Subject: Tracked bomb disposal robot, 30 a year

Hello,

We equip the bomb disposal teams of a national police service. We need a tracked robot with an arm and a gripper, so that an operator can inspect a suspect object and move it from a safe distance. We would take 30 a year.

The robot has to pass doorways, so it may be 750 mm wide at most. The running gear may be 1,050 mm long, and with the arm lowered nothing may stand above 850 mm. Four people must be able to lift it over an obstacle, so we ask for 80 kg ready to run. It should drive at 0.4 m/s, climb a 150 mm kerb and manage a 25 degree ramp.

The gripper must take objects up to 150 mm wide from the floor. On level ground it must hold 5 kg at 800 mm ahead of the tracks. Our other tools fit a flange to ISO 9409-1-50-4-M6, and we want to keep using them. The operator needs to see both the whole scene and the jaws, also in the dark.

It works outdoors in rain, from -10 to 50 °C, for two hours on a charge. Mixed work draws about 200 W on average. Our chargers are 24 V. Small stations must be able to buy replacement batteries locally. Radio is sometimes jammed on site, so a cable link must also be possible.

If the power fails or somebody presses stop, the robot must not roll away and the arm must not sink. After a stop the operator must still have a picture.

This is a middle-priced product. Cost matters, but not at the expense of holding a load safely. Our own workshop will do the repairs, so wearing parts and batteries should come out without taking the whole robot apart.

Regards,
Equipment branch

---

## What the loads come to

The arm is worst off straight and level, with 5 kg in the jaws. I estimate 7 kg for the hand, 6.5 kg for the forearm and 5 kg for the upper arm. With the grip point 1,430 mm from the shoulder:

- Shoulder: 9.81 × (5 × 1.43 + 7 × 1.17 + 6.5 × 0.84 + 5 × 0.45) = 226 N m.
- Elbow: 9.81 × (5 × 0.82 + 7 × 0.56 + 6.5 × 0.23) = 93 N m.

The whole robot comes to about 91 kg by estimate. With its load, a 25 degree ramp asks for 96 × 9.81 × sin 25° = 398 N. Another 85 N for rolling makes 483 N.

## Layout

A low welded hull lies between the tracks. The turret stands near the front, and the batteries and track motors sit behind it as counterweight.

| Choice | Taken | Alternative | Why it loses |
|---|---|---|---|
| Front of the tracks | Both idlers on one swinging frame | Idlers fixed high | They climb, but support ends at the first road wheel while the arm lifts ahead |
| Shoulder | Linear actuator | Geared joint like the elbow's | Needs 226 N m; the elbow's reducer gives 110 |
| Forearm | Beside the upper arm | In line with it | The two would meet when folding |
| Overview camera | Mast on the rear lid | Mast on the turret | The view would swing with the arm |
| Batteries | Two 12 V, 20 Ah lead | Lithium pack | Lighter, but a small station cannot buy it locally |

## Climbing a kerb, then standing firm

Raised by 19 degrees, the idler axles stand 174 mm above the floor, higher than the kerb. Lowered by 9 degrees, the idlers' lugs hang 1.5 mm off the floor. The front support then moves 213 mm ahead of the first road wheel. The actuator's lever is at least 101 mm, so 2,700 N gives 273 N m. At 195 mm that is 1,400 N, more than the robot's weight.

The sprocket's pitch radius is 99.5 mm. The ramp needs 24 N m at each sprocket, and each drive gives 38 N m. At 300 degrees/s the robot does 0.52 m/s.

The rail brackets pass between the upper and lower runs, so an endless track could not come off past them. Each track therefore opens at a pinned hinge. The rails guard the tracks and serve as handholds. A quarter of the robot, 223 N, puts 30 N m on a bracket's foot, 136 mm inboard, and 36 MPa in the rear one's single plate; 304 yields at about 205. Four lifters would carry 91 / 4 = 23 kg each, 3 kg more than at 80 kg, so a bar at the stern, 35 mm above the lid, gives a fifth a hold. His 20 kg, 196 N, bend its 126 mm span with 6.2 N m, or 16 MPa.

## Moving the arm and keeping it up

| Axis | Needs | Gets | From |
|---|---|---|---|
| Turret | 36 N m on a 10° cross slope | 60 N m | 3 N m × 50 at 40 % |
| Shoulder | 226 N m | 410 N m | 4,000 N on 102 mm, its shortest lever |
| Elbow | 93 N m | 110 N m | Reducer's limit; the motor needs 22 % efficiency through 30 × 85 |
| Wrist pitch | 21 N m | 35 N m | Reducer's limit, 30 × 63 |
| Wrist roll | 4.9 N m, load 100 mm off axis | 10 N m | 8 N m × 52/40 |

The shoulder's lever is shortest when the arm is level, which is also where the load is greatest. The price of the actuator is a range of only 80 degrees.

At the actuator's upper pin the arm carries about 109 N m. Two 4 × 67 mm plates, one with a 38 mm slot, see about 20 MPa from bending and 6 MPa from the actuator's pull along the arm, even without the strip that joins them; beside a weld 5052 yields at about 65 MPa. The turret's crossed-roller bearing takes the overturning moment at a roller circle of 124 mm, as a couple of about 1.7 kN.

The hand is set back to the upper arm's side, 120 mm from the forearm's centreline. That twists the forearm, so it is a closed tube.

Power failure decides the gearing. Tracks, elbow, wrist pitch and wrist roll have spring-applied brakes. Screws that lock themselves hold the shoulder, idler frame and grip, and a slow worm holds the turret.

## Gripping

Parallel links open the pads from 0 to 180 mm. The screw pulls with 2,200 N on 17 mm levers against 100 mm links, which gives 163 N at each pad when closed and more when open. At a friction of 0.5, 5 kg needs 49 N. The palm bolts to the ISO flange, so other tools fit there too. A change is slow, because the palm plates, links and nut rod must come off as well as the four M6 screws.

## Thirty a year: what to make and how

No casting tool pays at this volume. Only the tracks and finger pads get moulds.

| Pieces | Material | Process |
|---|---|---|
| Hull, lid, arm plates, forearm shells | Aluminium 5052-H32 | Laser, bend; threads and fits machined |
| Gear housings, hand, turret, camera housings | Aluminium 6061-T6 | Milled or turned |
| Turret spindle, fingers, links, sprocket hubs | Aluminium 7075-T6 | Turned or milled |
| Axles, worms, roll gears | Alloy steel 42CrMo4 | Turned; gears hobbed |
| Rails, brackets, feet | Stainless steel 304 | Sawn or laser-cut, welded |
| Tyres, sprocket discs | Polyurethane | Turned from cast stock |
| Tracks | Polyurethane rubber | Pressed onto bought belting |
| Cover gaskets; finger pads | EPDM; NBR | Laser-cut; moulded |

Welding moves bores, so the pivots of the arm and idler frame are reamed in line afterwards. The hull sides are 8 mm thick to carry threads and bearing housings, and are pocketed to 3.5 mm between them.

Motors, reducers, worm wheels, actuators, slip rings, bearings, cameras and batteries are bought.

## Leads that have to turn

A slip ring in the turret's spindle carries every lead to the arm. Two 10 mm harnesses run inside the upper arm, a 12 mm conduit loops round the elbow, and a 10 mm loop reaches the hand. A flat slip ring lets the wrist roll without end. The stop button opens the contactor that feeds the drives. Cameras, radio and controller are fed ahead of it.

## Building and servicing it

The hull is welded first, then gets the idler frame, drives, wheels, rails and tracks. The turret drive goes in through the deck as one unit. Electronics, batteries and lid follow, then turret, arm, hand and cameras.

For service, 17 screws free the lid. With the batteries out and eight screws under the belly undone, both electronics trays slide back under the hatch. The mast and the shoulder camera come off at a union nut.

## Check against the brief

| Target | Verdict |
|---|---|
| 80 kg | **Missed**: about 91 kg, by estimate. Question to the buyer: may five people lift it, two at each rail and one at the stern's bar? At 91 / 5 = 18 kg each they carry less than four at 80 kg. That holds up to 5 × 20 = 100 kg, so the larger batteries and the hull vents may add 8 kg, to be checked once they are chosen |
| 750 mm wide | Met: 664 mm over the rail brackets |
| 1,050 mm running gear | Met: 952 mm with the idlers level |
| 850 mm high, arm lowered | Met: 766 mm at the mast camera |
| 0.4 m/s | Met: 0.52 m/s |
| 25° ramp, 150 mm kerb | Torque and idler height suffice; grip and balance to be tested |
| 5 kg at 800 mm ahead | Met on level ground: grip point at 906 mm. About the lowered idlers the loaded arm tips with 12.6 kg m; even centred over the first road wheel, the hull would hold 72.5 × 0.213 = 15.4 |
| 150 mm objects from the floor | Met: the pads open 180 mm. Pointing down and 150 mm apart, they end 373 mm below the wrist; the level arm carries it at 377 mm, and the elbow bends lower |
| Tool flange, 24 V charging, cable link | Met: four M6 on a 50 mm circle; the left deck connector charges, the right takes the tether. Question to the buyer: do the chargers suit lead batteries, at 10 A at most? |
| View of scene and jaws, in the dark | Met by day: cameras on mast, shoulder and gripper, four lamps each. How far the mast's 4 × 0.5 W reach is to be measured before release |
| Two hours at 200 W | **Missed**, by estimate: drained in two hours, lead batteries give about three quarters of their 480 Wh, so 360 of the 400 Wh needed, and less in frost. The batteries must grow to at least 400 / 0.75 / 24 = 22 Ah, plus what -10 °C takes, to be worked out from the maker's curves; that adds mass and needs a larger frame. The present one fills 176 of the 196 mm between bulkhead and track motors, so the hull may have to grow too, for which the running gear has 98 mm to spare |
| Rain, -10 to 50 °C | To be tested |
| No rolling away or sinking; picture after stop | Met. On the ramp each track asks 398 × 0.0995 / 2 / 60 = 0.33 N m of its 2 N m motor brake, the elbow 93 / 85 / 30 = 0.04 of 0.4. The shoulder's screw carries 226 / 0.102 = 2,200 N of 4,000, and the turret's worm, under 50 % efficient, locks. Without a brake on wrist roll an off-centre load could turn, and with it the grip's nut, which can loosen the grip. Its 4.9 N m ask for 4.9 / 1.3 / 300 = 0.013 N m at the roll motor, whose brake holds 0.1 N m and makes it 16 mm longer |
| Local batteries | **Missed**: the present size is common and the larger one must be too, but the vent hoses need a type with a gas outlet. Any other would gas into the closed hull, so the hull itself needs rainproof vents, their area still to be worked out from the gas that the larger batteries give off on charge |
| Workshop repair | Met: 17 lid screws and two strap nuts free the batteries, one hinge pin a track, then a cap and one screw a wheel |
| Middle price | Not costed; to be worked out from the parts list before release |

The extra mass has one use. With the loaded arm straight out to the side, the hull holds it down by 72.5 × 0.27 = 19.6 kg m against 15. At 80 kg that margin would nearly vanish. A slope eats it too, so the controller shortens the sideways reach there. It also keeps the arm out of the mast's space at the right rear.

The model below still lacks the hull vents and the larger batteries. Both hold up its release: the vents because people could be hurt, the batteries because the two hours depend on them. So does the buyer's answer on the fifth lifter.

design.py (build123d, millimetres) builds the pieces and their assembly, and ends with product, the parts list, where each made piece names the folder of its shop programs. Its other words: bodies: what moves as one, the first standing still; joins: how the copies of a body hold; joints: a tree, each at 0 in the pose drawn; stops: copies that meet at the end of a range; loops: pins that close a linkage; couples: gears, screws, belts and cables; cables: drawn only; order: each copy with the way it comes from, and how far; show: about six seconds of the product at work; yearly: how many are made in a year; spec: the ratings, loads, sizes and flows of such a product; drives: what moves each axis; tools: tool points with their payload. Part 1 of 5:

FILE: design.py
"""Tracked bomb disposal robot: a welded hull on two tracks with a swinging idler frame, a five-axis arm, a gripper and three cameras.

x points to the rear, y to the robot's right. The origin lies on the floor under the first road wheel's axle.
"""

from collections import defaultdict
from contextlib import contextmanager
from math import acos, asin, atan2, cos, degrees, dist, hypot, pi, radians, sin, tan

from build123d import *


# ---------------------------------------------------------------- Pose, degrees
IDLER_LIFT = 19
TURRET_TURN = -16
SHOULDER_LIFT = 58
ELBOW_BEND = -59
WRIST_LIFT = 4
LINK_SPREAD = 12
HEAD_PAN = -50

# ---------------------------------------------------------------- Axes
TURRET_X = 155
SHOULDER = (75, 387)  # x from the turret's axis, z
UPPER_ARM = 610
FOREARM = 490
WRIST_DROP = 10
FOREARM_Y = 95
HAND_Y = -25
ROLL_Z = 8

# ---------------------------------------------------------------- Hull
HULL_Y, SIDE_T, DECK_T, BELLY_T = 180, 8, 6, 3
INSIDE_Y = HULL_Y - SIDE_T
DECK_Z, BELLY_Z, BROW_X, STERN_X = 250, 63, 5, 625
GLACIS, GLACIS_SLOPE = 120, 48
HULL_BEND_R = 10
NOSE_TIP = (BROW_X - GLACIS * cos(radians(GLACIS_SLOPE)), DECK_Z - GLACIS * sin(radians(GLACIS_SLOPE)))
BOW_X = NOSE_TIP[0] + 1
DECK_LINE = [(STERN_X, DECK_Z), (BROW_X, DECK_Z), NOSE_TIP]
BELLY_LINE = [(BOW_X, NOSE_TIP[1] - DECK_T * cos(radians(GLACIS_SLOPE))), (BOW_X, 110), (-30, BELLY_Z),
              (590, BELLY_Z), (STERN_X, 98), (STERN_X, DECK_Z - DECK_T)]
BULKHEAD_X, BULKHEAD_T = (14, 308), 4
SIDE_POCKETS = [(28, 298, 162, 234), (322, 416, 162, 234), (460, 568, 162, 234),
                (28, 72, 78, 154), (128, 206, 78, 154), (322, 400, 78, 154), (456, 496, 78, 154)]
TURRET_HOLE_D, CROSS_SHAFT_HOLE = 240, 20.05
HATCH = (326, 598, -150, 150, 15)
LID_T, PANEL_T, GASKET_T, GASKET_GAP = 4, 4, 1.5, 1.2
LID_Z = DECK_Z + GASKET_GAP + LID_T
LID_SCREWS = [(x, y) for x in (296, 380, 464, 548) for y in (-161, 161)] + [(316, y) for y in range(-96, 97, 64)] + [(608, y) for y in range(-128, 129, 64)]
PANEL_AT = (-65, 90)  # down the glacis, and to each side
PANEL_WINDOW = (-29, 29, -54, 54, 8)
PANEL_SCREWS = [(x, y) for x in (-39, 0, 39) for y in (-64, 0, 64) if x or y]
PANEL_GLAND = (14, 42)
INTERCOM_SCREWS = [(x, y) for x in (-21, 21) for y in (-40, 40)]
NOSE_EYE, NOSE_LUG_SCREWS = (-66, 17), [(-93, 0), (-39, 0)]
DECK_SOCKETS = [(252, -151), (252, 151)]
DECK_PAD_AT = (28, 138)
LIFTING_BOSSES, LIFTING_SHANK_D = [(438, 228), (590, 228)], 20
SWITCH_BOX_AT, SWITCH_BOX = (440, -98), (110, 96, 36)
SWITCH_BOX_SCREWS = [(x, y) for x in (-48, 48) for y in (-41, 41)]
TOGGLE_AT = (-18, 18)
PLATE_AT, PLATE_FRAME, PLATE_RIM, PLATE_SUNK = (7, 19), (46, 26, 3), 5, 1  # the framed rating plate on the box's left side
ANTENNA_AT = (543, -143)
HOOKS, HOOK_SCREWS = [(596, -152), (596, 107)], [(-10, -10), (10, 10)]
STOP_BUTTON_AT = (540, -65)  # upright on the lid, outside the arm's sweep
MAST_AT = (493, 119)
STERN_GRIP, STERN_GRIP_HALF, STERN_LUG_T = (643, 300), 65, 4  # a handhold that stands no further back than the tracks

# ---------------------------------------------------------------- Supply and electronics
BATTERY, BATTERY_X, BATTERY_ROD_Y, BATTERY_FRAME_T, STRAP_T = (77, 181, 167), 413, 103, 8, 3
BATTERY_LINER, MAIN_FUSE_Y, MAIN_FUSE_SCREWS = 4, 124, [(-9, 16), (9, 16)]
GAS_PORT_Z, GAS_OUTLETS_Y = 156, (146, 132)
BOARD, THERMAL_PAD = (80, 40, 1.6), (50, 20, 3)
BOARD_SCREWS = [(x, y) for x in (-36, 36) for y in (-16.3, 16.3)]
BOARD_PLUGS, PLUG_H, SENSOR_PLUGS = {"bus": -7.1, "motor": 5.7}, 3.7, [(-6, -15), (6, -15)]
BRAKE_PLUGS = [(-14.5, -15), (14.5, -15)]
CARRIER_H, CARRIER_EARS, CARRIER_BACK = 8, [(-46, 0), (46, 0)], [(-20, 0), (20, 0)]
TRAYS = {"Floor tray": (26, 169), "Rear tray": (171, 290)}
TRAY_Y, TRAY_T, TRAY_RAIL, CLINCH_HOLE = 144, 4, (264, 15, 10), 8.7
TRAY_Z = BELLY_Z + BELLY_T + TRAY_RAIL[2] + TRAY_T
TRAY_X, TRAY_RAIL_Y, TRAY_SCREWS_X = 158, 61, (40, 125, 191, 276)
TRAY_SCREWS = [(x, y) for x in TRAY_SCREWS_X for y in (-TRAY_RAIL_Y, TRAY_RAIL_Y)]
HULL_BOARDS_X = (62, 104, 146)
WIDE_EARS, UNIT_EARS, SMALL_EARS = [(-52, 0), (52, 0)], [(-42, 0), (42, 0)], [(0, -28), (0, 28)]
UNITS = {"Track driver": (92, 70, 40, WIDE_EARS), "Controller": (92, 104, 40, WIDE_EARS), "Radio": (72, 70, 34, UNIT_EARS),
         "Converter": (72, 60, 36, UNIT_EARS), "Contactor": (38, 44, 50, SMALL_EARS), "Fuse holder": (40, 44, 36, SMALL_EARS)}
TRAY_UNITS = [("Track driver", (230, -106)), ("Track driver", (230, 106)), ("Controller", (230, 0)), ("Radio", (76, -106)),
              ("Converter", (76, 106)), ("Contactor", (148, 106)), ("Fuse holder", (148, -106))]

# ---------------------------------------------------------------- Running gear
TRACK_Y, TRACK_W, BAND_T, LUG_H, LUGS, HORN_H = 243, 54, 5, 9, 46, 30
CARCASS_W, CARCASS_T = 46, 3  # flush with the band's outer face
PITCH_LINE = BAND_T - CARCASS_T / 2  # from the band's inner face to the carcass's middle
HORN_ROOT, HORN_TIP = (32, 15), (8, 7)  # the root runs between the twin tyres with 0.5 to each side
HINGE_STATIONS, MASTER_HINGE, HINGE_GAP = (9, 19, 29, 39, 45), 39, 3
HINGE_LEAF, HINGE_PIN_D, HINGE_PIN_Z, KNUCKLE_ROOM = 12, 4, -5.5, 7.8
HINGE_RIVETS = [(8, 9 * k) for k in range(-2, 3)]
HINGE_CLIP, HINGE_PLAY = (3.2, 7, 0.6), 0.3  # E-clip DIN 6799 3.2
WHEEL_D, TYRE_W, HUB_D = 130, 19, 50
HORN_GAP = TRACK_W - 2 * TYRE_W
HUB_END = 23  # from the track's middle
WHEEL_BEARINGS = (-23, 3)
HUB_CAP_PCD = 42
AXLE_Z = LUG_H + BAND_T + WHEEL_D / 2
SPROCKET_D, SPROCKET_TEETH, SPROCKET_SEAT_D, STAR_T = 192, 14, 120, 12
STAR_FLANK = [(65, 8, 8), (74.5, 14.3, 20), (85, 16.6, 30), (97, 15.8)]  # the path of a horn as it rolls in and out
SPROCKET = (548, LUG_H + BAND_T + SPROCKET_D / 2)
STAR_PCD, SPROCKET_CAP_PCDS, DRIVE_PCD, DRIVE_PILOT_D = 108, (44, 60), 82, 66
DRIVE_KEYS = {"Drive key": (144, 25), "Sprocket key": (221, 36)}  # start and length
DRIVE_BEARINGS = (175, 203)
CARRIER_Y, CARRIER_T = 200, 10  # idler arms and bogie arms
BOGIE, BOGIE_HALF, BOGIE_PCD = (272, 121), 72, 56
BOGIE_STOP, BOGIE_STOP_D, BOGIE_WINDOW_D = (-36, -32), 22, 32
IDLER_ARM, IDLER_SWING, BEAM_AT, BEAM, BEAM_WALL = 195, 28, -129, 40, 4
IDLER_PIVOT = (-20, 111)  # on the line that halves the track's two runs at mid-swing, so that its path keeps its length
PIVOT_PLAY, PIVOT_STUD, PIVOT_HEAD = 0.5, 20, 4
PIVOT_Y = CARRIER_Y - PIVOT_PLAY
BEAM_HOLES = [s * (56 + 37 * k) for s in (-1, 1) for k in range(4)]
TENSION_Y, TENSION_BOLT = 192, 55
AXLE_WASHER_D, AXLE_WASHER_T, AXLE_STUD = 34, 3, 28
NOSE_FOOT = (-242, -6)
RAIL_Y, RAIL_Z, RAIL_D, RAIL_WALL = 316, 185, 20, 1.5
RAIL_KNEE_X, RAIL_FRONT, RAIL_REAR = 15, 216, 535
RAIL_KNEE, RAIL_SLOPE = 7, 0.7  # degrees: the mitred knee, and the rear leg's rise
RAIL_BRACKETS_X, RAIL_FOOT_Z, RAIL_PLATE_T = (100, 428), 126, 3
RAIL_PLATES = [(-5, 5), (0,)]  # on each foot: the front bracket is a pair of plates
RAIL_SCREWS = [(x, z) for x in (-16, 16) for z in (-20, 20)]

# ---------------------------------------------------------------- Turret
BOSS_PCD, BOSS_FLANGE_Z, BOSS_UNDER_Z = 262, 259, 228
SLEW_Z, SLEW_H, SLEW_INNER_PCD, SLEW_OUTER_PCD = 240, 22, 97, 148  # crossed-roller ring RU124
TURRET_GEAR, TURRET_WORM_D, TURRET_WORM_Z, TURRET_WHEEL_PCD = (2, 50), 24, 195, 50  # module and teeth
TURRET_WORM = (TURRET_GEAR[0], TURRET_WORM_D, 18, 15)  # module, pitch and shaft diameters, half length
TURRET_WORM_Y = (TURRET_GEAR[0] * TURRET_GEAR[1] + TURRET_WORM_D) / 2
BRACKET_HALF, BRACKET_ROOF_Z, BRACKET_FOOT_Z = 53, 214, TURRET_WORM_Z - 24
BRACKET_SCREWS, BRACKET_DOWELS = [(-31, 62), (-11, 77), (11, 77), (31, 62)], [(-46, 62), (46, 62)]
SPINDLE_BORE, CAPSULE_PCD, CAPSULE_LEAD_Z = 30, 37, 162.5  # the turret's slip ring
STAY_T, STAY_SCREWS = 2, [(-45, 44), (-45, 80)]
READ_HEAD_SCREWS = [(72, -9), (72, 9)]
TURRET_STOPS, TURRET_STOP_Z = [(-14, 43), (14, 43)], 209
TABLE_Z, BASE_TOP, BASE_Y, CHEEK_T = 278, 326, 38, 18
TURRET_LID_Z, SIGHT_LEAD_Z = BASE_TOP + GASKET_GAP + LID_T, 304
CHEEK_REAR, CHEEK_RIB, CHEEK_RECESS, CHEEK_BOSS_D = 130, 4.5, 11, 82
CHEEK = [(5, 281), (95, 281), (CHEEK_REAR, 314), (CHEEK_REAR, 364), (116, 410), (88, 432), (68, 432), (35, 408), (35, 359), (5, 337)]
CHEEK_GABLE, LEAD_WAY = (56, 374), -20  # the rib runs up under the camera's flange; the lead leaves it at that angle
TIE_T, TURRET_BOX_Z, TURRET_BOX = 4, 335, (104, 54, 48)
TURRET_BOX_SCREWS, TURRET_BOX_GLAND = [(u, v) for u in (-46, 46) for v in (-21, 21)], (-7, 20)
BASE_SCREWS = [(x, y) for x in (-30, 30) for y in (-19, 19)]
BASE_ROOM = (-49, 45, -30, 30, 16)
BASE_LID_SCREWS = [(x, y) for x in (-50, 46) for y in (-29, 29)]
LID_GLANDS, LID_BLACK_GLAND, SIDE_GLAND = [(-7, 0), (17, 10)], (15, -14), (-10, 312)
RAM_FOOT, RAM_EYE, RAM_BARREL, RAM_SHUT = (-110, 319), 530, 305, 350
PIN_D, EYE_W = 12, 16
SPACER_SEAT_D, PIN_BUSH = 18, (PIN_D, 14, 20)

# ---------------------------------------------------------------- Arm
ARM_Y, ARM_T, ARM_TOP = 31, 4, 36
ARM_SLOTS_X, ARM_SLOT_PITCH = {"left": -456, "right": -135}, 15
ARM_PLUG_X, ARM_SOCKET = -548, (-460, -14)
HARNESS_Y, HARNESS_Z, HARNESS_CLIPS_X = 19, ARM_TOP - ARM_T - 7, (-270, -430)
DRUM_D, DRUM_RIM_D, DRUM_FACE_Y, DRUM_SCREW_Y = 92, 98, -36, 41
GEAR_FACE_Y, GEAR_BACK_Y, GEAR_COVER_T, REDUCER_L = 68, 118, 7, 48
OUTPUT_Y = GEAR_FACE_Y - REDUCER_L
ARM_GEAR, ARM_WORM_D, WORM_HALF = (1, 30), 14, 48  # module and teeth
WRIST_NOSE = 35
ARM_WORM = (ARM_GEAR[0], ARM_WORM_D, 11.3, 8)  # module, pitch and shaft diameters, half length
WORM_Z = -(ARM_GEAR[0] * ARM_GEAR[1] + ARM_WORM_D) / 2
ELBOW_REDUCER = dict(joint="elbow", ratio=85, flange=94, body=76, output=56, pilot=70, case_pcd=84, case_n=8,
                     out_pcd=42, out_n=6, out_m=6, out_pins=90, case_pins=0)
WRIST_REDUCER = dict(joint="wrist pitch", ratio=-63, flange=76, body=58, output=40, pilot=54, case_pcd=66, case_n=8,
                     out_pcd=30, out_n=4, out_m=5, out_pins=45, case_pins=90)
CASE_PIN_HOLE, DRUM_PIN_HOLE = 5.1, 6.05  # pilots centre the reducers, and the pins only take their torque
GEAR_DOWELS, MOTOR_ROOM_Y, ARM_MOTOR_L, BRAKE_L = [(4, 31.5), (4, -46)], 74, 95, 16
GREASE_PLUG, TOP_SCREWS = (-2, 89), [(72, 80), (72, 95)]
ELBOW_FLANGE_X, WRIST_FLANGE_X, FLANGE_T = -102, -362, 8
TUBE_W, TUBE_H, TUBE_CHAMFER, TUBE_T = 52, 68, 10, 3
TUBE_X = (WRIST_FLANGE_X + FLANGE_T, ELBOW_FLANGE_X - FLANGE_T)
NOTCH_X, NOTCH_Z, NOTCH_DEPTH = -234, 17, 1.5
FLANGE_BOLTS = [(y, z) for y in (-15, 15) for z in (-43, 43)]
ELBOW_BOX = dict(way=-1, end=-ELBOW_FLANGE_X, tube_z=WORM_Z, reducer=ELBOW_REDUCER, motor="Elbow motor", worm="Arm worm", nose=WORM_HALF, pin=20,
                 outline=[(-102, 29), (-40, 29, 11), (-26, 46, 6), (26, 46, 10), (48, 24, 10), (48, -44, 6), (30, -56, 10), (-60, -73, 20), (-102, -73)],
                 screws=[(-72, 21.5), (-72, -65.5), (-18, 38), (22, 38), (26, -46), (-28, -54)], spare_holes=[(-46, 29), (14, 46)])
WRIST_BOX = dict(way=1, end=FOREARM + WRIST_FLANGE_X, tube_z=WORM_Z + WRIST_DROP, reducer=WRIST_REDUCER, motor="Arm motor", worm="Wrist worm", nose=WRIST_NOSE, pin=30,
                 outline=[(128, 39), (-17, 39, 14), (-WRIST_NOSE, 20, 10), (-WRIST_NOSE, -39, 6), (-14, -51, 10), (56, -61, 20), (128, -61)],
                 screws=[(98, 31.5), (98, -55), (36, 31), (-13, 31), (-12, -43), (30, -49)], spare_holes=[])
MOTOR_SCREWS = [(u, v) for u in (-16.5, 16.5) for v in (-16.5, 16.5)]
GEARMOTOR_SCREWS = [(u, v) for u in (-19, 19) for v in (-19, 19)]
ENCODER_SCREWS, ENCODER_SET_Z = [(-15, 0), (15, 0)], 4
SIDE_CAP, BREATHER_AT, ENCODER_LEAD = (68, 2), (72, -40), (62, -5)
JUNCTION_X, CONDUIT_HOLE, PLUG_BLOCK_X, FOREARM_BOARD_X = -186, (-2, 13), -300, -245
FOREARM_WINDOW, FOREARM_HATCH_SCREWS = (-62, 62, -20.5, 20.5, 6.5), [(x, z) for x in (-69, 69) for z in (-14, 14)]
JUNCTION_SCREWS, PLUG_BLOCK_SCREWS = [(-20, -11), (20, 11)], [(15, -9), (15, 9)]
HAND_SCREWS = [(-9, -18), (22, -18), (-9, 27), (14, 27)]

# ---------------------------------------------------------------- Hand and gripper
HAND_SECTION = (-31, 31, -27, 80, 4)
HAND_X = (-52, -38, 40, 92, 100)  # front cover, body, grip case, rear cover
HAND_COVER_SCREWS = [(y, z) for y in (-25, 25) for z in (-21, 74)]
ROLL_TEETH, GRIP_TEETH = (52, 40), 30  # module 1
ROLL_MOTOR_Z = ROLL_Z + sum(ROLL_TEETH) / 2
GRIP_AXES = [(-k * GRIP_TEETH * cos(radians(4)), ROLL_Z - k * GRIP_TEETH * sin(radians(4))) for k in range(3)]  # screw, idler, motor
CASE_SECTION, GRIP_KEYHOLE = (-88, 31, -27, 29, 5), (62, GRIP_AXES[2][1] - 1.7)
CASE_SCREWS = [(-19, -10), (19, -8), (21, 16)]
CASE_COVER_SCREWS = [(-82, -21), (25, -21), (-82, 23.5), (26, 24)]
HAND_DOWELS, CASE_DOWELS, CASE_COVER_DOWELS = [(-25, 33), (25, 33)], [(-22, 21), (12, -20)], [(-60, -21.5), (6, -21.5)]
DRIVER_COVER_END, CABLE_WAY = 70, (-12, 10)
CABLE_BOX_X = DRIVER_COVER_END + GASKET_GAP
DRIVER_COVER_SCREWS = [(x, y) for x in (-20, 48) for y in (-25.3, 25.3)]
CABLE_BOX_SCREWS, HAND_LOOP_Y, GRIP_LEAD_X = [(80, -70), (80, 16)], -45, -41
ROLL_MOTOR_END, GRIP_MOTOR_L = 108, 78  # the encoders follow, on the roll motor behind its brake
FLANGE_X, FLANGE_BACK = -65, -57.5  # tool flange ISO 9409-1-50-4-M6
SLIP_RING, SLIP_LEAD_R = (27, 52, 2.7), 24  # each of its two discs
ROLL_SEAL, ROLL_SEAL_SEAT_D = (54.5, 62, 5.5), 56  # it is stretched on, and its lip is pressed back by 0.5
INNER_PIN, OUTER_STEP, LINK, LINK_H = (-137, 25), (15, 30), 100, 38
OUTER_PIN = (INNER_PIN[0] + OUTER_STEP[0], INNER_PIN[1] + OUTER_STEP[1])
LEVER, LEVER_SET, LINK_RANGE = 17, 24, (-5.7, 53)
PALM_GAP, PALM_T = 19.3, 5
PALM_H = PALM_GAP + PALM_T
PALM_SCREWS = [(x, y) for x in (-86, -98) for y in (-31.5, 31.5)]
FINGER, PAD_SCREWS = 160, [(-110, 0), (-74, 0)]
NUT_ROD, GRIP_BEARING_X = 140, 88
CROSSHEAD_NOSE, GRIP_STOP_D = 10, 10
HAND_CAMERA_X, HAND_CAMERA_SCREWS = (-207, -147), [(-172, 0), (-192, 0)]
HAND_CAMERA_SIDE_SCREWS = [(x, z) for x in (-201, -153) for z in (-5, 5)]
HAND_CAMERA_LID_SCREWS = [(y, z) for y in (-23.5, 23.5) for z in (-11, 11)]
HAND_LAMPS = [(y, z) for y in (-17, 17) for z in (-6, 6)]

# ---------------------------------------------------------------- Cameras
SOCKET_PCD, SOCKET_STEP, SPIGOT_D, SPIGOT_L, COLLAR_L, SERVO_PCD = 68, 18, 40, 12, 26, 26
STEM_FLANGE, STEM_NECK_D, INSERT_SEAT_D = (38, 18), 34, 16.1  # the flange's diameter, and its back above the socket's step
SERVO_SCREWS = [(u, v) for u in (-18, 18) for v in (-18, 18)]
SERVO_H, SERVO_OUT = 26, 6
MAST_D, MAST_WALL, MAST_L, MAST_CAP_STEP = 58, 2, 287, 8
TILT_Z = 98
HEAD_FOOT_SCREWS = [(x, y) for x in (-18, 18) for y in (-51, 51)]
HEAD_COVER_SCREWS = [(x, z) for x in (-22, 22) for z in (25, 129.5)]
HEAD_FRONT_SCREWS = [(-16, 40), (-50, 40)]
HEAD_DRUM = dict(d=96, waist=96, length=68, bore=78, lens=34, lens_z=34, lamps=[(v, 34 + z) for v in (-7, 7) for z in (-23, 23)],
                 face_screws=(11, 57), lamp_screws=[])
SIGHT_DRUM = dict(d=80, waist=78, length=69, bore=62, lens=16, lens_z=49, lamps=[(v, 49 + z) for v in (-18, 18) for z in (-7, 7)],
                  face_screws=(33,), lamp_screws=[(-18, 49), (18, 49)])

# ---------------------------------------------------------------- Standards
PITCH = {3: 0.5, 4: 0.7, 5: 0.8, 6: 1, 8: 1.25, 10: 1.5, 12: 1.5, 16: 1.5, 40: 1.5}
CLEAR = {3: 3.4, 4: 4.5, 5: 5.5, 6: 6.6, 8: 9, 10: 10.5}
CAP_HEAD = {3: 5.5, 4: 7, 5: 8.5, 6: 10, 8: 13, 10: 16}
BUTTON_HEAD = {3: 5.7, 4: 7.6, 5: 9.5, 6: 10.5, 8: 14, 10: 17.5}
BEARINGS = {"6800": (10, 19, 5), "6202": (15, 35, 11), "6004": (20, 42, 12), "6205": (25, 52, 15)}
ANGULAR_BEARINGS = {"7200": (10, 30, 9), "7002": (15, 32, 9), "7003": (17, 35, 10), "7004": (20, 42, 12)}  # face to face, for the thrust of screw and worm
DOWEL_D, DOWEL_HALF, TIGHT, EASY = 5, 8, -0.02, 0.02  # a dowel is pressed into one piece and slides into the other
O_RING_SEAT = 2.7  # the legs of a triangular groove, which squeezes a 2 mm cord by a fifth against shaft and hull
FACE_SEALS = {"Deck O-ring": (244, 3), "Spigot O-ring": (50, 2)}  # bore and cord, squeezed by a quarter
SHIM, BONDED_SEAL_T, DRIVE_GASKET = 0.3, 1, (0.5, 0.4)  # the gasket as cut and as squeezed
GROMMETS = {3: 6.5, 4: 7, 6: 9, 10: 13, 12: 15, 15: 18, 20: 24}  # the cable, and the hole in the wall
CENTRE = [(0, 0)]
X, Y, Z = Vector(1, 0, 0), Vector(0, 1, 0), Vector(0, 0, 1)


# ================================================================ Features
# Each works on the part being built. Across axis "x" a place is (y, z), across "y" (x, z), across "z" (x, y).
ACROSS = {"x": Plane.YZ, "y": Plane.XZ, "z": Plane.XY}
ALONG = {"x": X, "y": Y, "z": Z}
THROUGH = {"x": Plane.YX, "y": Plane.XY, "z": Plane.XZ}


def polar(r, angle, at=(0, 0)):
    return at[0] + r * cos(radians(angle)), at[1] + r * sin(radians(angle))


def ring(pcd, count, start=0, at=(0, 0)):
    return [polar(pcd / 2, start + 360 * k / count, at) for k in range(count)]


def shifted(points, at):
    return [(u + at[0], v + at[1]) for u, v in points]


def rect(u0, u1, v0, v1, r=0):
    return [(u0, v0, r), (u1, v0, r), (u1, v1, r), (u0, v1, r)]


def octagon(w, h, chamfer, r=0):
    half = [(w / 2 - chamfer, -h / 2, r), (w / 2, chamfer - h / 2, r), (w / 2, h / 2 - chamfer, r), (w / 2 - chamfer, h / 2, r)]
    return half + [(-u, -v, r) for u, v, r in half]


def sketch_of(outline, plane=Plane.XY):
    """A polygon of corners (u, v), or (u, v, radius) where they are rounded."""
    with BuildSketch(plane) as sketch:
        with BuildLine():
            Polyline([corner[:2] for corner in outline], close=True)
        make_face()
        for radius in sorted({corner[2] for corner in outline if corner[2:] and corner[2]}):
            corners = [corner[:2] for corner in outline if corner[2:] == (radius,)]
            fillet([v for v in sketch.vertices() if any(dist((v.X, v.Y), c) < 1e-4 for c in corners)], radius)
    return sketch.sketch


def prism(axis, outline, a, b, mode=Mode.ADD):
    extrude(Pos(ALONG[axis] * min(a, b)) * sketch_of(outline, ACROSS[axis]), abs(b - a), dir=ALONG[axis], mode=mode)


def pocket(axis, outline, a, b):
    prism(axis, outline, a, b, Mode.SUBTRACT)


def revolved(profile, axis="z", centres=CENTRE, mode=Mode.ADD):
    """A profile of (diameter, place along the axis), revolved about each centre."""
    section = sketch_of([(d / 2, *rest) for d, *rest in profile], THROUGH[axis])
    solid = revolve(section, Axis((0, 0, 0), ALONG[axis]), mode=Mode.PRIVATE)
    add([Pos(ACROSS[axis].from_local_coords(centre)) * solid for centre in centres], mode=mode)


def boss(d, axis, centres, a, b, mode=Mode.ADD):
    revolved([(0, a), (d, a), (d, b), (0, b)], axis, centres, mode)


def drill(d, axis, centres, a, b):
    boss(d, axis, centres, a, b, Mode.SUBTRACT)


def seat(d, axis, centres, mouth, floor):
    """A bore that fits, with a lead-in of 0.5."""
    lead = mouth + (0.5 if floor > mouth else -0.5)
    revolved([(0, mouth), (d + 1, mouth), (d, lead), (d, floor), (0, floor)], axis, centres, Mode.SUBTRACT)


def tap(m, axis, centres, mouth, end):
    """A blind thread; its core hole goes two pitches further."""
    core, floor = m - PITCH[m], end + (2 if end > mouth else -2) * PITCH[m]
    revolved([(0, mouth), (m, mouth), (m, end), (core, end), (core, floor), (0, floor)], axis, centres, Mode.SUBTRACT)


def dowel_holes(d, axis, centres, mouth, way):
    """Blind and reamed, with a lead-in; the drill goes 2 further."""
    end, floor = mouth + way * (DOWEL_HALF + 0.5), mouth + way * (DOWEL_HALF + 2.5)
    revolved([(0, mouth), (d + 1, mouth), (d, mouth + way * 0.5), (d, end), (round(d - 0.3, 1), end), (round(d - 0.3, 1), floor), (0, floor)],
             axis, centres, Mode.SUBTRACT)


def counterbore(m, axis, centres, mouth, floor, end):
    head = CAP_HEAD[m] + 0.7
    revolved([(0, mouth), (head, mouth), (head, floor), (CLEAR[m], floor), (CLEAR[m], end), (0, end)], axis, centres, Mode.SUBTRACT)


def turned(start, outside, inside=(), edge=0.5):
    """A stepped round body along z. Outside and inside are steps (diameter, the z where it ends); every outer corner is chamfered."""
    def stairs(steps):
        starts = [start] + [z for _, z in steps]
        return [(d / 2, z) for (d, end), z0 in zip(steps, starts) for z in (z0, end)]

    corners = stairs(outside) + stairs(inside or [(0, outside[-1][1])])[::-1]
    profile = []
    for before, here, after in zip(corners[-1:] + corners, corners, corners[1:] + corners[:1]):
        come, go = Vector(here) - Vector(before), Vector(after) - Vector(here)
        size = min(edge, round(come.length / 3, 1), round(go.length / 3, 1))
        if here[0] and size and come.cross(go).Z > 0:
            profile += [Vector(here) - come.normalized() * size, Vector(here) + go.normalized() * size]
        else:
            profile.append(Vector(here))
    revolved([(2 * p.X, p.Y) for p in profile])


def trepan(inner_d, outer_d, a, b):
    revolved([(inner_d, a), (outer_d, a), (outer_d, b), (inner_d, b)], mode=Mode.SUBTRACT)


def groove(d, a, b):
    trepan(d, d + 40, a, b)


def seal_groove(seal, face, way):
    bore, cord = FACE_SEALS[seal]
    trepan(bore - 0.4 * cord, bore + 2.4 * cord, face, face + way * 0.75 * cord)


def flat(height, a, b, way=1):
    """A flat on the +x side of a shaft along z (way -1: the other side)."""
    pocket("z", rect(way * height, way * (height + 20), -30, 30), a, b)


def key_outline(width, a, b):
    return rect(-width / 2, width / 2, a, b, width / 2 - 0.1)


def tooth_outline(module, teeth, backlash, turn=0, shift=0, root_shift=0):
    """An involute gear of 20 degrees, with a tooth on +x; the shifts say how far the cutter's flanks and tip stand back."""
    pitch_r = module * teeth / 2
    base_r, root_r, tip_r = pitch_r * cos(radians(20)), pitch_r - 1.25 * module + root_shift, pitch_r + module + min(shift, module / 2)
    thickness = pi * module / 2 - backlash + 2 * shift * tan(radians(20))

    def half_tooth(r):
        roll = acos(min(base_r / r, 1))
        return degrees(thickness / (2 * pitch_r) + tan(radians(20)) - radians(20) - tan(roll) + roll)

    flank = [(r, half_tooth(r)) for r in (root_r, (root_r + tip_r + 0.25 * module) / 2, tip_r)]
    with BuildSketch() as sketch:
        with BuildLine():
            for k in range(teeth):
                middle = turn + 360 * k / teeth
                rise, fall = ([polar(r, middle + way * half) for r, half in flank] for way in (-1, 1))
                ThreePointArc(*rise)
                Line(rise[2], fall[2])
                ThreePointArc(*fall[::-1])
                Line(fall[0], polar(root_r, middle + 360 / teeth - flank[0][1]))
        make_face()
    return sketch.sketch


def spur_teeth(teeth, a, b):
    extrude(Pos(0, 0, a) * tooth_outline(1, teeth, 0.08), b - a, dir=Z)


def throat(d, z):
    """How far a worm's cylinder of that diameter falls away at z from its wheel's middle."""
    return d / 2 - (d ** 2 / 4 - z ** 2) ** 0.5


def wheel_teeth(module, teeth, worm_d, width):
    """Right-hand teeth at the lead angle of a single-start worm, throated to wrap it and eased toward the faces, centred on z = 0."""
    def section(z):
        twist, backlash = degrees(z / (worm_d / 2)) / teeth, module * (0.12 + 0.6 * (z / width) ** 2)
        return Pos(0, 0, z) * tooth_outline(module, teeth, backlash, twist, throat(worm_d + module, z), throat(worm_d + 2.5 * module, z))

    loft([section(width * k / 6) for k in range(-3, 4)], ruled=True)


def worm_blank(module, d, shaft_d, half):
    """The threaded length as (diameter, z), chamfered down to the shaft at both ends."""
    crest = d + 2 * module
    land = half - (crest - shaft_d) / 2
    return [(shaft_d, -half), (crest, -land), (crest, land), (shaft_d, half)]


def worm_thread(module, d, shaft_d, half_length, turns=3):
    """A right-hand groove of 40 degrees along z, which passes +x at z = 0."""
    revolved(worm_blank(module, d, shaft_d, half_length))
    lead = pi * module
    half = lambda r: lead / 4 + (r - d / 2) * tan(radians(20))
    root, out = d / 2 - 1.25 * module, d / 2 + 1.2 * module
    section = sketch_of([(root, -half(root)), (out, -half(out)), (out, half(out)), (root, half(root))], Plane.XZ)
    with BuildLine() as path:
        Helix(lead, lead, d / 2)
    one_turn = sweep(section, path.line, is_frenet=True, mode=Mode.PRIVATE)
    for k in range(-turns, turns):
        add(Pos(0, 0, k * lead) * one_turn, mode=Mode.SUBTRACT, clean=False)


def bent(line, t, r):
    """The section of a sheet whose outer face follows the line; the metal lies to its left, and r is the inner radius."""
    points = [Vector(p) for p in line]
    normals = [Z.cross((b - a).normalized()) for a, b in zip(points, points[1:])]
    inner = [p + (m + n) * (t / (1 + m.dot(n))) for p, m, n in zip(points, normals[:1] + normals, normals + normals[-1:])]
    radii = lambda radius: [0] + [radius] * (len(line) - 2) + [0]
    return [(p.X, p.Y, k) for p, k in zip(points, radii(r + t))] + [(p.X, p.Y, k) for p, k in zip(inner, radii(r))][::-1]


# ================================================================ Hull
def hull_side(side):
    inner, outer = side * INSIDE_Y, side * HULL_Y
    belly_r = HULL_BEND_R + BELLY_T
    outline = [(STERN_X, DECK_Z, 8), (BROW_X, DECK_Z, HULL_BEND_R + DECK_T), (BOW_X, NOSE_TIP[1] + 1, 8), *[(*p, belly_r) for p in BELLY_LINE[1:-1]]]
    with BuildPart() as plate:
        prism("y", outline, inner, outer)
        fillet(plate.faces().sort_by(Axis.Y)[0 if side < 0 else -1].edges(), 5)
        seat(DRIVE_PILOT_D, "y", [SPROCKET], outer, inner)
        drill(CLEAR[6], "y", ring(DRIVE_PCD, 4, 45, SPROCKET), outer, inner)
        seat(20, "y", [BOGIE], outer, outer - side * 5)
        drill(BOGIE_STOP_D + 0.2, "y", shifted([BOGIE_STOP], BOGIE), outer, inner)
        drill(CROSS_SHAFT_HOLE, "y", [(0, AXLE_Z)], outer, inner)
        drill(LIFTING_SHANK_D + 0.2, "y", [*LIFTING_BOSSES, IDLER_PIVOT], outer, inner)
        for room in SIDE_POCKETS:
            pocket("y", rect(*room, 10), inner, inner + side * 4.5)
        drill(6, "y", ring(BOGIE_PCD, 4, 45, BOGIE) + [p for x in RAIL_BRACKETS_X for p in shifted(RAIL_SCREWS, (x, RAIL_FOOT_Z))], outer, inner)
    return plate.part


def make_hull_side_left():
    return hull_side(-1)


def make_hull_side_right():
    return hull_side(1)


def make_belly():
    with BuildPart() as belly:
        prism("y", bent(BELLY_LINE, BELLY_T, HULL_BEND_R), -INSIDE_Y, INSIDE_Y)
        drill(CLEAR[6], "z", TRAY_SCREWS, BELLY_Z, BELLY_Z + BELLY_T)
        drill(GROMMETS[6], "x", [(y, BELLY_Z + BELLY_T + GAS_PORT_Z) for y in GAS_OUTLETS_Y], STERN_X, STERN_X - BELLY_T)
    return belly.part


def make_deck():
    glacis = Plane(Pos(BROW_X, 0, DECK_Z) * Rot(0, -GLACIS_SLOPE, 0))
    with BuildPart() as deck:
        prism("y", bent(DECK_LINE, DECK_T, HULL_BEND_R), -INSIDE_Y, INSIDE_Y)
        through = (DECK_Z, DECK_Z - DECK_T)
        pocket("z", rect(*HATCH), *through)
        drill(TURRET_HOLE_D, "z", [(TURRET_X, 0)], *through)
        drill(6, "z", ring(BOSS_PCD, 8, 0, (TURRET_X, 0)), *through)
        drill(4, "z", LID_SCREWS, *through)
        drill(16, "z", DECK_SOCKETS, *through)
        with BuildSketch(glacis):
            with Locations(PANEL_AT, (PANEL_AT[0], -PANEL_AT[1])):
                add(sketch_of(rect(*PANEL_WINDOW)))
                with Locations(PANEL_SCREWS):
                    Circle(5 / 2)
            with Locations(NOSE_LUG_SCREWS):
                Circle(6 / 2)
        extrude(amount=-DECK_T, mode=Mode.SUBTRACT)
    return deck.part


def make_bulkhead():
    with BuildPart() as plate:
        prism("z", rect(-INSIDE_Y, INSIDE_Y, BELLY_Z + BELLY_T, DECK_Z - DECK_T, 8), 0, BULKHEAD_T)
        pocket("z", rect(-150, 150, 100, 222, 25), 0, BULKHEAD_T)
    return plate.part


def on_tray(tray, x):
    return TRAYS[tray][0] < x < TRAYS[tray][1]


def tray_plate(name):
    """Drivers and converter shed their heat into the tray; it is open under the units that need no cooling."""
    holes = [p for unit, at in TRAY_UNITS for p in shifted(UNITS[unit][3], at)] + [(x, u) for x in HULL_BOARDS_X for u, _ in CARRIER_EARS]
    with BuildPart() as tray:
        prism("z", rect(*TRAYS[name], -TRAY_Y, TRAY_Y, 6), 0, TRAY_T)
        drill(4, "z", [p for p in holes if on_tray(name, p[0])], 0, TRAY_T)
        drill(CLINCH_HOLE, "z", [p for p in TRAY_SCREWS if on_tray(name, p[0])], 0, TRAY_T)
        for unit, (x, y) in TRAY_UNITS:
            if unit in ("Radio", "Controller") and on_tray(name, x):
                u, v = (size / 2 - 8 for size in UNITS[unit][:2])
                pocket("z", rect(x - u, x + u, y - v, y + v, 10), 0, TRAY_T)
    return tray.part


def make_floor_tray():
    return tray_plate("Floor tray")


def make_rear_tray():
    return tray_plate("Rear tray")


def make_tray_rail():
    length, width, height = TRAY_RAIL
    with BuildPart() as rail:
        Box(length, width, height)
        drill(7.5, "z", [(x - TRAY_X, 0) for x in TRAY_SCREWS_X], -height / 2, height / 2)
    return rail.part


def round_batteries(margin):
    x, y = BATTERY[0] + margin, BATTERY[1] / 2 + margin
    return rect(-x, x, -y, y, 3)


def make_battery_liner():  # takes up the cases' tolerance of 1 mm
    with BuildPart() as liner:
        prism("z", round_batteries(BATTERY_LINER), 0, 5)
        pocket("z", round_batteries(0), 0, 5)
    return liner.part


def make_battery_frame():
    with BuildPart() as frame:
        prism("z", rect(-88, 88, -115, 115, 6), 0, BATTERY_FRAME_T)
        pocket("z", round_batteries(BATTERY_LINER), 0, BATTERY_FRAME_T)
        drill(6, "z", [(0, -BATTERY_ROD_Y), (0, BATTERY_ROD_Y)], 0, BATTERY_FRAME_T)
    return frame.part


def make_battery_strap():
    with BuildPart() as strap:
        prism("z", rect(-15, 15, -115, MAIN_FUSE_Y + 22, 6), 0, STRAP_T)
        drill(3, "z", shifted(MAIN_FUSE_SCREWS, (0, MAIN_FUSE_Y)), 0, STRAP_T)
        drill(7, "z", [(0, -BATTERY_ROD_Y), (0, BATTERY_ROD_Y)], 0, STRAP_T)
    return strap.part


def make_lifting_boss():
    """A blind bush through the wall, for an eye bolt DIN 580 M10."""
    with BuildPart() as bush:
        turned(-17, [(LIFTING_SHANK_D, 0), (30, 8)], edge=1)
        tap(10, "z", CENTRE, 8, -10)
    return bush.part


def make_deck_pad():
    with BuildPart() as pad:
        turned(0, [(28, 3)], edge=0)
    return pad.part


def make_stern_lug():
    x, z = STERN_GRIP
    with BuildPart() as lug:
        prism("z", [(STERN_X, 212), (x + 13, 275), (x + 13, z + 13, 12), (x - 13, z + 13, 12), (x - 13, 258), (STERN_X, DECK_Z)], 0, STERN_LUG_T)
        drill(RAIL_D + 0.1, "z", [STERN_GRIP], 0, STERN_LUG_T)
    return lug.part


def make_stern_grip():
    with BuildPart() as grip:
        turned(0, [(RAIL_D, 2 * STERN_GRIP_HALF)], [(RAIL_D - 2 * RAIL_WALL, 2 * STERN_GRIP_HALF)], edge=0)
    return grip.part


def make_shaft_collar():
    with BuildPart() as collar:
        turned(0, [(32, 19.7)], [(20, 19.7)])
        revolved([(0, 0), (20 + 2 * O_RING_SEAT, 0), (20, O_RING_SEAT), (0, O_RING_SEAT)], mode=Mode.SUBTRACT)
        drill(6, "x", [(0, 10)], 0, 16)
    return collar.part


def lid_blank(t):
    prism("z", rect(285, 618, -170, 170, 10), 0, t)
    drill(292, "z", [(TURRET_X, 0)], 0, t)
    drill(4.8, "z", LID_SCREWS, 0, t)


def make_lid():
    with BuildPart() as lid:
        lid_blank(LID_T)
        drill(CLEAR[4], "z", shifted(SWITCH_BOX_SCREWS, SWITCH_BOX_AT), 0, LID_T)
        drill(GROMMETS[20], "z", [SWITCH_BOX_AT, MAST_AT], 0, LID_T)
        drill(4, "z", ring(SOCKET_PCD, 4, 45, MAST_AT) + [p for at in HOOKS for p in shifted(HOOK_SCREWS, at)], 0, LID_T)
        drill(12, "z", [ANTENNA_AT], 0, LID_T)
        drill(16, "z", [STOP_BUTTON_AT], 0, LID_T)
    return lid.part


def make_lid_gasket():
    with BuildPart() as gasket:
        lid_blank(GASKET_T)
        pocket("z", rect(*HATCH), 0, GASKET_T)
    return gasket.part


def panel_blank(t):
    prism("z", rect(-48, 48, -73, 73, 6), 0, t)
    drill(5.8, "z", PANEL_SCREWS, 0, t)


def make_nose_panel_left():
    with BuildPart() as panel:
        panel_blank(PANEL_T)
        drill(12, "z", [PANEL_GLAND], 0, PANEL_T)
    return panel.part


def make_nose_panel_right():
    with BuildPart() as panel:
        panel_blank(PANEL_T)
        drill(3, "z", INTERCOM_SCREWS, 0, PANEL_T)
        drill(GROMMETS[4], "z", CENTRE, 0, PANEL_T)
    return panel.part


def make_panel_gasket():
    with BuildPart() as gasket:
        panel_blank(GASKET_T)
        pocket("z", rect(*PANEL_WINDOW), 0, GASKET_T)
    return gasket.part


def make_nose_lug():
    x, z = NOSE_EYE
    with BuildPart() as lug:
        prism("z", rect(x - 36, x + 36, -15, 15, 4), 0, 5)
        prism("y", [(x - 14, 0), (x + 14, 0), (x + 14, z + 13, 12), (x - 14, z + 13, 12)], -15, 15)
        pocket("z", rect(x - 20, x + 20, -10.3, 10.3), 5, 40)
        seat(PIN_D, "y", [NOSE_EYE], -15, 15)
        drill(CLEAR[6], "z", NOSE_LUG_SCREWS, 0, 5)
    return lug.part


def plate_outline(inset, r, at=(0, 0)):
    u, v = (size / 2 - inset for size in PLATE_FRAME[:2])
    return rect(at[0] - u, at[0] + u, at[1] - v, at[1] + v, r)


def make_switch_box():
    length, width, height = SWITCH_BOX
    with BuildPart() as box:
        prism("z", rect(-length / 2, length / 2, -width / 2, width / 2, 6), 0, height)
        fillet(box.faces().sort_by(Axis.Z)[-1].edges(), 2)
        pocket("z", rect(5 - length / 2, length / 2 - 5, 4 - width / 2, width / 2 - 4, 20), 0, height - 4)
        tap(4, "z", SWITCH_BOX_SCREWS, 0, 10)
        drill(12, "x", [TOGGLE_AT], -length / 2, 6 - length / 2)
        pocket("y", plate_outline(-0.3, 3.3, PLATE_AT), -width / 2, PLATE_SUNK - width / 2)
    return box.part


def make_plate_frame():
    t = PLATE_FRAME[2]
    with BuildPart() as frame:
        prism("z", plate_outline(0, 3), 0, t)
        pocket("z", plate_outline(PLATE_RIM, 1.5), 0, t)
    return frame.part


def make_rating_plate():
    with BuildPart() as plate:
        prism("z", plate_outline(PLATE_RIM + 0.3, 1.5), 0, 2)
    return plate.part


def make_switch_box_gasket():
    length, width, _ = SWITCH_BOX
    with BuildPart() as gasket:
        prism("z", rect(-length / 2, length / 2, -width / 2, width / 2, 6), 0, GASKET_T)
        pocket("z", rect(10 - length / 2, length / 2 - 10, 10 - width / 2, width / 2 - 10, 20), 0, GASKET_T)
        drill(CLEAR[4], "z", SWITCH_BOX_SCREWS, 0, GASKET_T)
    return gasket.part


def make_reel_hook():
    with BuildPart() as hook:
        prism("z", rect(-21, 21, -16, 16, 4), 0, 4)
        prism("y", [(-21, 4), (-21, 0), (21, 0), (21, 16, 6), (16, 28, 3.5), (19, 38, 1), (3, 26, 7), (-9, 39, 7), (3, 53, 1), (-12, 77, 3.5), (-3, 85, 1),
                    (-12, 89, 3), (-40, 81, 1), (-31, 73, 3.5), (-38, 66, 1), (-10, 4, 3.5)], -4, 4)
        drill(CLEAR[4], "z", HOOK_SCREWS, 0, 4)
    return hook.part


def make_board_carrier():
    with BuildPart() as carrier:
        prism("z", rect(-52, 52, -20, 20, 3), 0, CARRIER_H)
        pocket("z", rect(-32, 32, -25, 25), 5, CARRIER_H)
        pocket("z", rect(-41, 41, -12.5, 12.5, 4.5), 5, CARRIER_H)
        drill(3, "z", BOARD_SCREWS, 0, CARRIER_H)
        drill(CLEAR[4], "z", CARRIER_EARS, 0, CARRIER_H)
        drill(4, "z", CARRIER_BACK, 0, 5)
    return carrier.part


def make_driver_board():
    length, width, t = BOARD
    with BuildPart() as board:
        prism("z", rect(-length / 2, length / 2, -width / 2, width / 2), 0, t)
        drill(3.2, "z", BOARD_SCREWS, 0, t)
        drill(3, "z", [(end * (length / 2 - 4.6), end * y) for y in BOARD_PLUGS.values() for end in (-1, 1)], 0, t)  # Micro-Fit 3.0 pegs
    return board.part


# ================================================================ Running gear
def track_run():
    """The wheels that the band wraps, as (centre, radius of its pitch line, heading on, heading off)."""
    wheel_r = WHEEL_D / 2 + PITCH_LINE
    wheels = [(SPROCKET, SPROCKET_D / 2 + PITCH_LINE), (polar(IDLER_ARM, 180 - IDLER_LIFT, IDLER_PIVOT), wheel_r), ((0, AXLE_Z), wheel_r)]
    headings = [0]
    for (a, ra), (b, rb) in zip(wheels, wheels[1:]):
        headings.append(degrees(atan2(b[1] - a[1], b[0] - a[0]) + asin((ra - rb) / dist(a, b))) % 360)
    return [(c, r, on, off) for (c, r), on, off in zip(wheels, headings, headings[1:] + [360])]


def lug_places():
    """Even stations round the band, with z pointing into the loop."""
    run, legs = track_run(), []
    for (c, r, on, off), (next_c, next_r, _, _) in zip(run, run[1:] + run[:1]):
        legs.append((c, r, on, r * radians(off - on), dist(polar(r, off - 90, c), polar(next_r, off - 90, next_c))))
    pitch, s, places = sum(arc + line for *_, arc, line in legs) / LUGS, 0, []
    for c, r, on, arc, line in legs:
        while s < arc + line - 0.01:
            heading = on + degrees(min(s, arc) / r)
            x, z = polar(max(s - arc, 0), heading, polar(r, heading - 90, c))
            places.append(Pos(x, 0, z) * Rot(0, -heading, 0))
            s += pitch
        s -= arc + line
    return places


def leaf_places():
    return [lug_places()[station] * Rot(0, 0, turn) for station in HINGE_STATIONS for turn in (0, 180)]


def hinge_pin_place(station):
    return lug_places()[station] * Pos(0, TRACK_W / 2, HINGE_PIN_Z) * Rot(90, 0, 0)


def band(width, t):
    """A layer round the wheels, from the carcass's outer face inward."""
    with BuildPart() as layer:
        with BuildSketch(Plane.XZ):
            for skin, mode in ((CARCASS_T / 2, Mode.ADD), (CARCASS_T / 2 - t, Mode.SUBTRACT)):
                with BuildLine():
                    wraps = [CenterArc(c, r + skin, on - 90, off - on) for c, r, on, off in track_run()]
                    for a, b in zip(wraps, wraps[1:] + wraps[:1]):
                        Line(a @ 1, b @ 0)
                make_face(mode=mode)
        extrude(amount=width / 2, both=True)
        with Locations(lug_places()[MASTER_HINGE]):
            Box(HINGE_GAP, 2 * width, 4 * t, mode=Mode.SUBTRACT)
    return layer.part


def hinge_leaf():
    """Two plates that five rivets draw onto the carcass; the outer one is rolled into two knuckles."""
    face, quarter = CARCASS_T / 2, TRACK_W / 4
    with BuildPart() as leaf:
        prism("z", rect(HINGE_GAP / 2, HINGE_LEAF, -TRACK_W / 2, TRACK_W / 2), -face, -face - 1.5)
        for start in (-2 * quarter, 0):
            drill(KNUCKLE_ROOM, "y", [(0, HINGE_PIN_Z)], start + quarter, start + 2 * quarter)
            boss(HINGE_PIN_D + 3, "y", [(0, HINGE_PIN_Z)], start + 0.2, start + quarter - 0.2)
        drill(HINGE_PIN_D + 0.1, "y", [(0, HINGE_PIN_Z)], -TRACK_W, TRACK_W)
        boss(3, "z", HINGE_RIVETS, -face, face)
        prism("z", rect(HINGE_GAP / 2, HINGE_LEAF, -CARCASS_W / 2, CARCASS_W / 2), face, face + 0.8)
    return leaf.part


def make_track_carcass():
    """The belting comes with its hinges, all but the master hinge on pins that are headed at both ends; they are drawn as one piece."""
    belting, leaf = band(CARCASS_W, CARCASS_T), hinge_leaf()
    with BuildPart() as pin:
        turned(-1, [(HINGE_PIN_D + 2, 0), (HINGE_PIN_D + 0.1, TRACK_W), (HINGE_PIN_D + 2, TRACK_W + 1)], edge=0)
    with BuildPart() as carcass:
        add(belting)
        with Locations(leaf_places()):
            add(leaf)
        with Locations([hinge_pin_place(station) for station in HINGE_STATIONS if station != MASTER_HINGE]):
            add(pin.part)
    return carcass.part

def make_track():
    sole, stations = -CARCASS_T / 2 - LUG_H, lug_places()
    cover, belting, leaf = band(TRACK_W, BAND_T), band(CARCASS_W, CARCASS_T), hinge_leaf()
    with BuildPart() as lug:
        prism("y", [(-12, 1), (-9.5, sole, 6), (9.5, sole, 6), (12, 1)], -TRACK_W / 2 - 1, TRACK_W / 2 + 1)
    with BuildPart() as horn:
        with BuildSketch(Plane.XY.offset(PITCH_LINE - 0.1)):
            Rectangle(*HORN_ROOT)
        with BuildSketch(Plane.XY.offset(PITCH_LINE + HORN_H)):
            Rectangle(*HORN_TIP)
        loft()
    with BuildPart() as track:
        add(cover)
        with Locations([at for k, at in enumerate(stations) if k not in HINGE_STATIONS]):
            add(lug.part)
        with Locations([at for k, at in enumerate(stations) if k != MASTER_HINGE]):
            add(horn.part)
        add(belting, mode=Mode.SUBTRACT)
        with Locations(leaf_places()):
            add(leaf, mode=Mode.SUBTRACT)
    return track.part


def make_tyre():
    face, dish = TRACK_W / 2, HUB_END
    with BuildPart() as tyre:
        revolved([(HUB_D + 0.1, HORN_GAP / 2), (WHEEL_D, HORN_GAP / 2, 2), (WHEEL_D, face, 3), (98, face), (82, dish), (HUB_D + 0.1, dish)])
        trepan(64, 108, HORN_GAP / 2, dish - 4)
    return tyre.part


def make_wheel_hub():
    with BuildPart() as hub:
        turned(-HUB_END, [(HUB_D, -HORN_GAP / 2), (60, HORN_GAP / 2), (HUB_D, HUB_END)],
               [(35, WHEEL_BEARINGS[0] + 11), (30, WHEEL_BEARINGS[1]), (35, HUB_END)])
        tap(3, "z", ring(HUB_CAP_PCD, 3, 60), HUB_END, HUB_END - 7)
    return hub.part


def make_hub_cap():
    with BuildPart() as cap:
        turned(-2, [(34.8, 0), (HUB_D, 4)], edge=1)
        drill(CLEAR[3], "z", ring(HUB_CAP_PCD, 3, 60), 0, 4)
    return cap.part


AXLE_ROOT = CARRIER_Y + CARRIER_T - TRACK_Y
AXLE_END = WHEEL_BEARINGS[1] + 11.2


def make_wheel_axle():
    with BuildPart() as axle:
        turned(AXLE_ROOT - AXLE_STUD, [(10, AXLE_ROOT), (25, AXLE_ROOT + 5), (20, -HUB_END), (15, AXLE_END)])
        groove(7.8, AXLE_ROOT - 3, AXLE_ROOT)
        tap(8, "z", CENTRE, AXLE_END, AXLE_END - 16)
        for way in (-1, 1):
            flat(11, AXLE_ROOT, AXLE_ROOT + 5, way)
    return axle.part


def make_axle_washer():
    with BuildPart() as washer:
        turned(0, [(AXLE_WASHER_D, AXLE_WASHER_T)], [(CLEAR[10], AXLE_WASHER_T)], edge=0)
    return washer.part


def make_cross_shaft():
    half = CARRIER_Y + CARRIER_T + 0.2
    with BuildPart() as shaft:
        turned(-half, [(20, half)], edge=1)
        for way in (-1, 1):
            tap(10, "z", CENTRE, way * half, way * (half - AXLE_STUD - 3))
    return shaft.part


def make_idler_boss():  # a blind bush through the wall
    face = PIVOT_Y - HULL_Y
    with BuildPart() as bush:
        turned(-13, [(LIFTING_SHANK_D, 0), (30, face)], edge=1)
        tap(12, "z", CENTRE, face, face - PIVOT_STUD - 3)
    return bush.part


def make_idler_pivot():  # its shoulder is drawn onto the boss, and the arm's bush turns on it
    journal = CARRIER_T + 2 * PIVOT_PLAY
    with BuildPart() as pivot:
        turned(-PIVOT_STUD, [(12, 0), (19.96, journal), (32, journal + PIVOT_HEAD)])
        groove(9.8, -3, 0)
        for way in (-1, 1):
            flat(13.5, journal, journal + PIVOT_HEAD, way)
    return pivot.part


def make_idler_arm():
    with BuildPart() as arm:
        prism("z", rect(-IDLER_ARM - 44, 22, -22, 22, 21), 0, CARRIER_T)
        pocket("z", rect(-IDLER_ARM - 28, -IDLER_ARM + 12, -5.25, 5.25, 5), 0, CARRIER_T)
        drill(23, "z", CENTRE, 0, CARRIER_T)
    return arm.part


def make_idler_beam():
    half, room = BEAM / 2, BEAM / 2 - BEAM_WALL
    with BuildPart() as beam:
        prism("y", rect(-half, half, -half, half), -CARRIER_Y, CARRIER_Y)
        pocket("y", rect(-room, room, -room, room), -CARRIER_Y, CARRIER_Y)
        drill(23, "x", [(y, 0) for y in BEAM_HOLES], -half, half)
        drill(23, "z", [(0, y) for y in BEAM_HOLES], -half, 0)
        drill(6, "x", [(-TENSION_Y, 0), (TENSION_Y, 0)], -half, 0)
    return beam.part


def make_idler_lug():
    x, z = NOSE_FOOT
    root = BEAM_AT - BEAM / 2
    with BuildPart() as lug:
        prism("z", [(root, 20), (x - 15, z + 13, 11), (x - 15, z - 15, 11), (root, -20)], 0, ARM_T)
        drill(SPACER_SEAT_D, "z", [NOSE_FOOT], 0, ARM_T)
    return lug.part


def make_bogie_arm():
    drop = AXLE_Z - BOGIE[1]
    with BuildPart() as arm:
        prism("z", [(-90, drop - 16, 15), (90, drop - 16, 15), (90, drop + 14, 15), (0, 30, 25), (-90, drop + 14, 15)], 0, CARRIER_T)
        seat(30, "z", CENTRE, CARRIER_T, 0)
        drill(CLEAR[10], "z", [(-BOGIE_HALF, drop), (BOGIE_HALF, drop)], 0, CARRIER_T)
        drill(BOGIE_WINDOW_D, "z", [(way * BOGIE_STOP[0], BOGIE_STOP[1]) for way in (-1, 1)], 0, CARRIER_T)
    return arm.part


def make_bogie_sleeve():
    with BuildPart() as sleeve:
        turned(188.2, [(29.9, CARRIER_Y + CARRIER_T), (33, 261.8)], [(23, 261.8)])
    return sleeve.part


def make_bogie_pin():
    with BuildPart() as pin:
        turned(HULL_Y - 4, [(19.96, HULL_Y), (72, 188), (19.96, 262)])
        tap(10, "z", CENTRE, 262, 242)
        drill(CLEAR[6], "z", ring(BOGIE_PCD, 4, 45), HULL_Y, 188)
    return pin.part


def make_bogie_stop():
    with BuildPart() as stud:
        turned(INSIDE_Y - 5, [(BOGIE_STOP_D, CARRIER_Y + CARRIER_T)], edge=1)
    return stud.part


def make_drive_housing():
    inner, outer = DRIVE_BEARINGS
    with BuildPart() as housing:
        turned(inner, [(DRIVE_PILOT_D - 0.04, HULL_Y + DRIVE_GASKET[1]), (96, 188), (64, 225)], [(52, inner + 15), (46, outer), (52, 225)])
        drill(CLEAR[6], "z", ring(DRIVE_PCD, 4, 45), HULL_Y, 188)
    return housing.part


def make_drive_gasket():
    t = DRIVE_GASKET[0]
    with BuildPart() as gasket:
        turned(0, [(96, t)], [(DRIVE_PILOT_D + 0.5, t)], edge=0)
        drill(CLEAR[6], "z", ring(DRIVE_PCD, 4, 45), 0, t)
    return gasket.part


def make_drive_shaft():
    with BuildPart() as shaft:
        turned(142, [(25, 172), (31, DRIVE_BEARINGS[0]), (25, 259)])
        for start, length in DRIVE_KEYS.values():
            pocket("x", key_outline(7.97, start, start + length), 8.5, 20)
        tap(10, "z", CENTRE, 259, 239)
    return shaft.part


def make_drive_spacer():
    with BuildPart() as spacer:
        turned(DRIVE_BEARINGS[0] + 15, [(31, DRIVE_BEARINGS[1])], [(25.2, DRIVE_BEARINGS[1])], edge=0.3)
    return spacer.part


SPROCKET_CAP_SCREWS = [p for pcd in SPROCKET_CAP_PCDS for p in ring(pcd, 3, 30)]


def make_sprocket_hub():
    face = TRACK_Y + TRACK_W / 2
    with BuildPart() as hub:
        turned(DRIVE_BEARINGS[1] + 15, [(35.04, 228), (48, TRACK_Y), (69.9, TRACK_Y + HORN_GAP / 2), (SPROCKET_SEAT_D, face), (124, face + 4)],
               [(25, 260), (36, face + 4)])
        pocket("z", rect(0, 15.8, -4, 4), 218, 260)
        trepan(67, 93, face + 4, 257)
        drill(CLEAR[5], "z", ring(STAR_PCD, 6, 0), TRACK_Y + HORN_GAP / 2, face + 4)
        tap(3, "z", SPROCKET_CAP_SCREWS, face + 4, face - 5)
    return hub.part
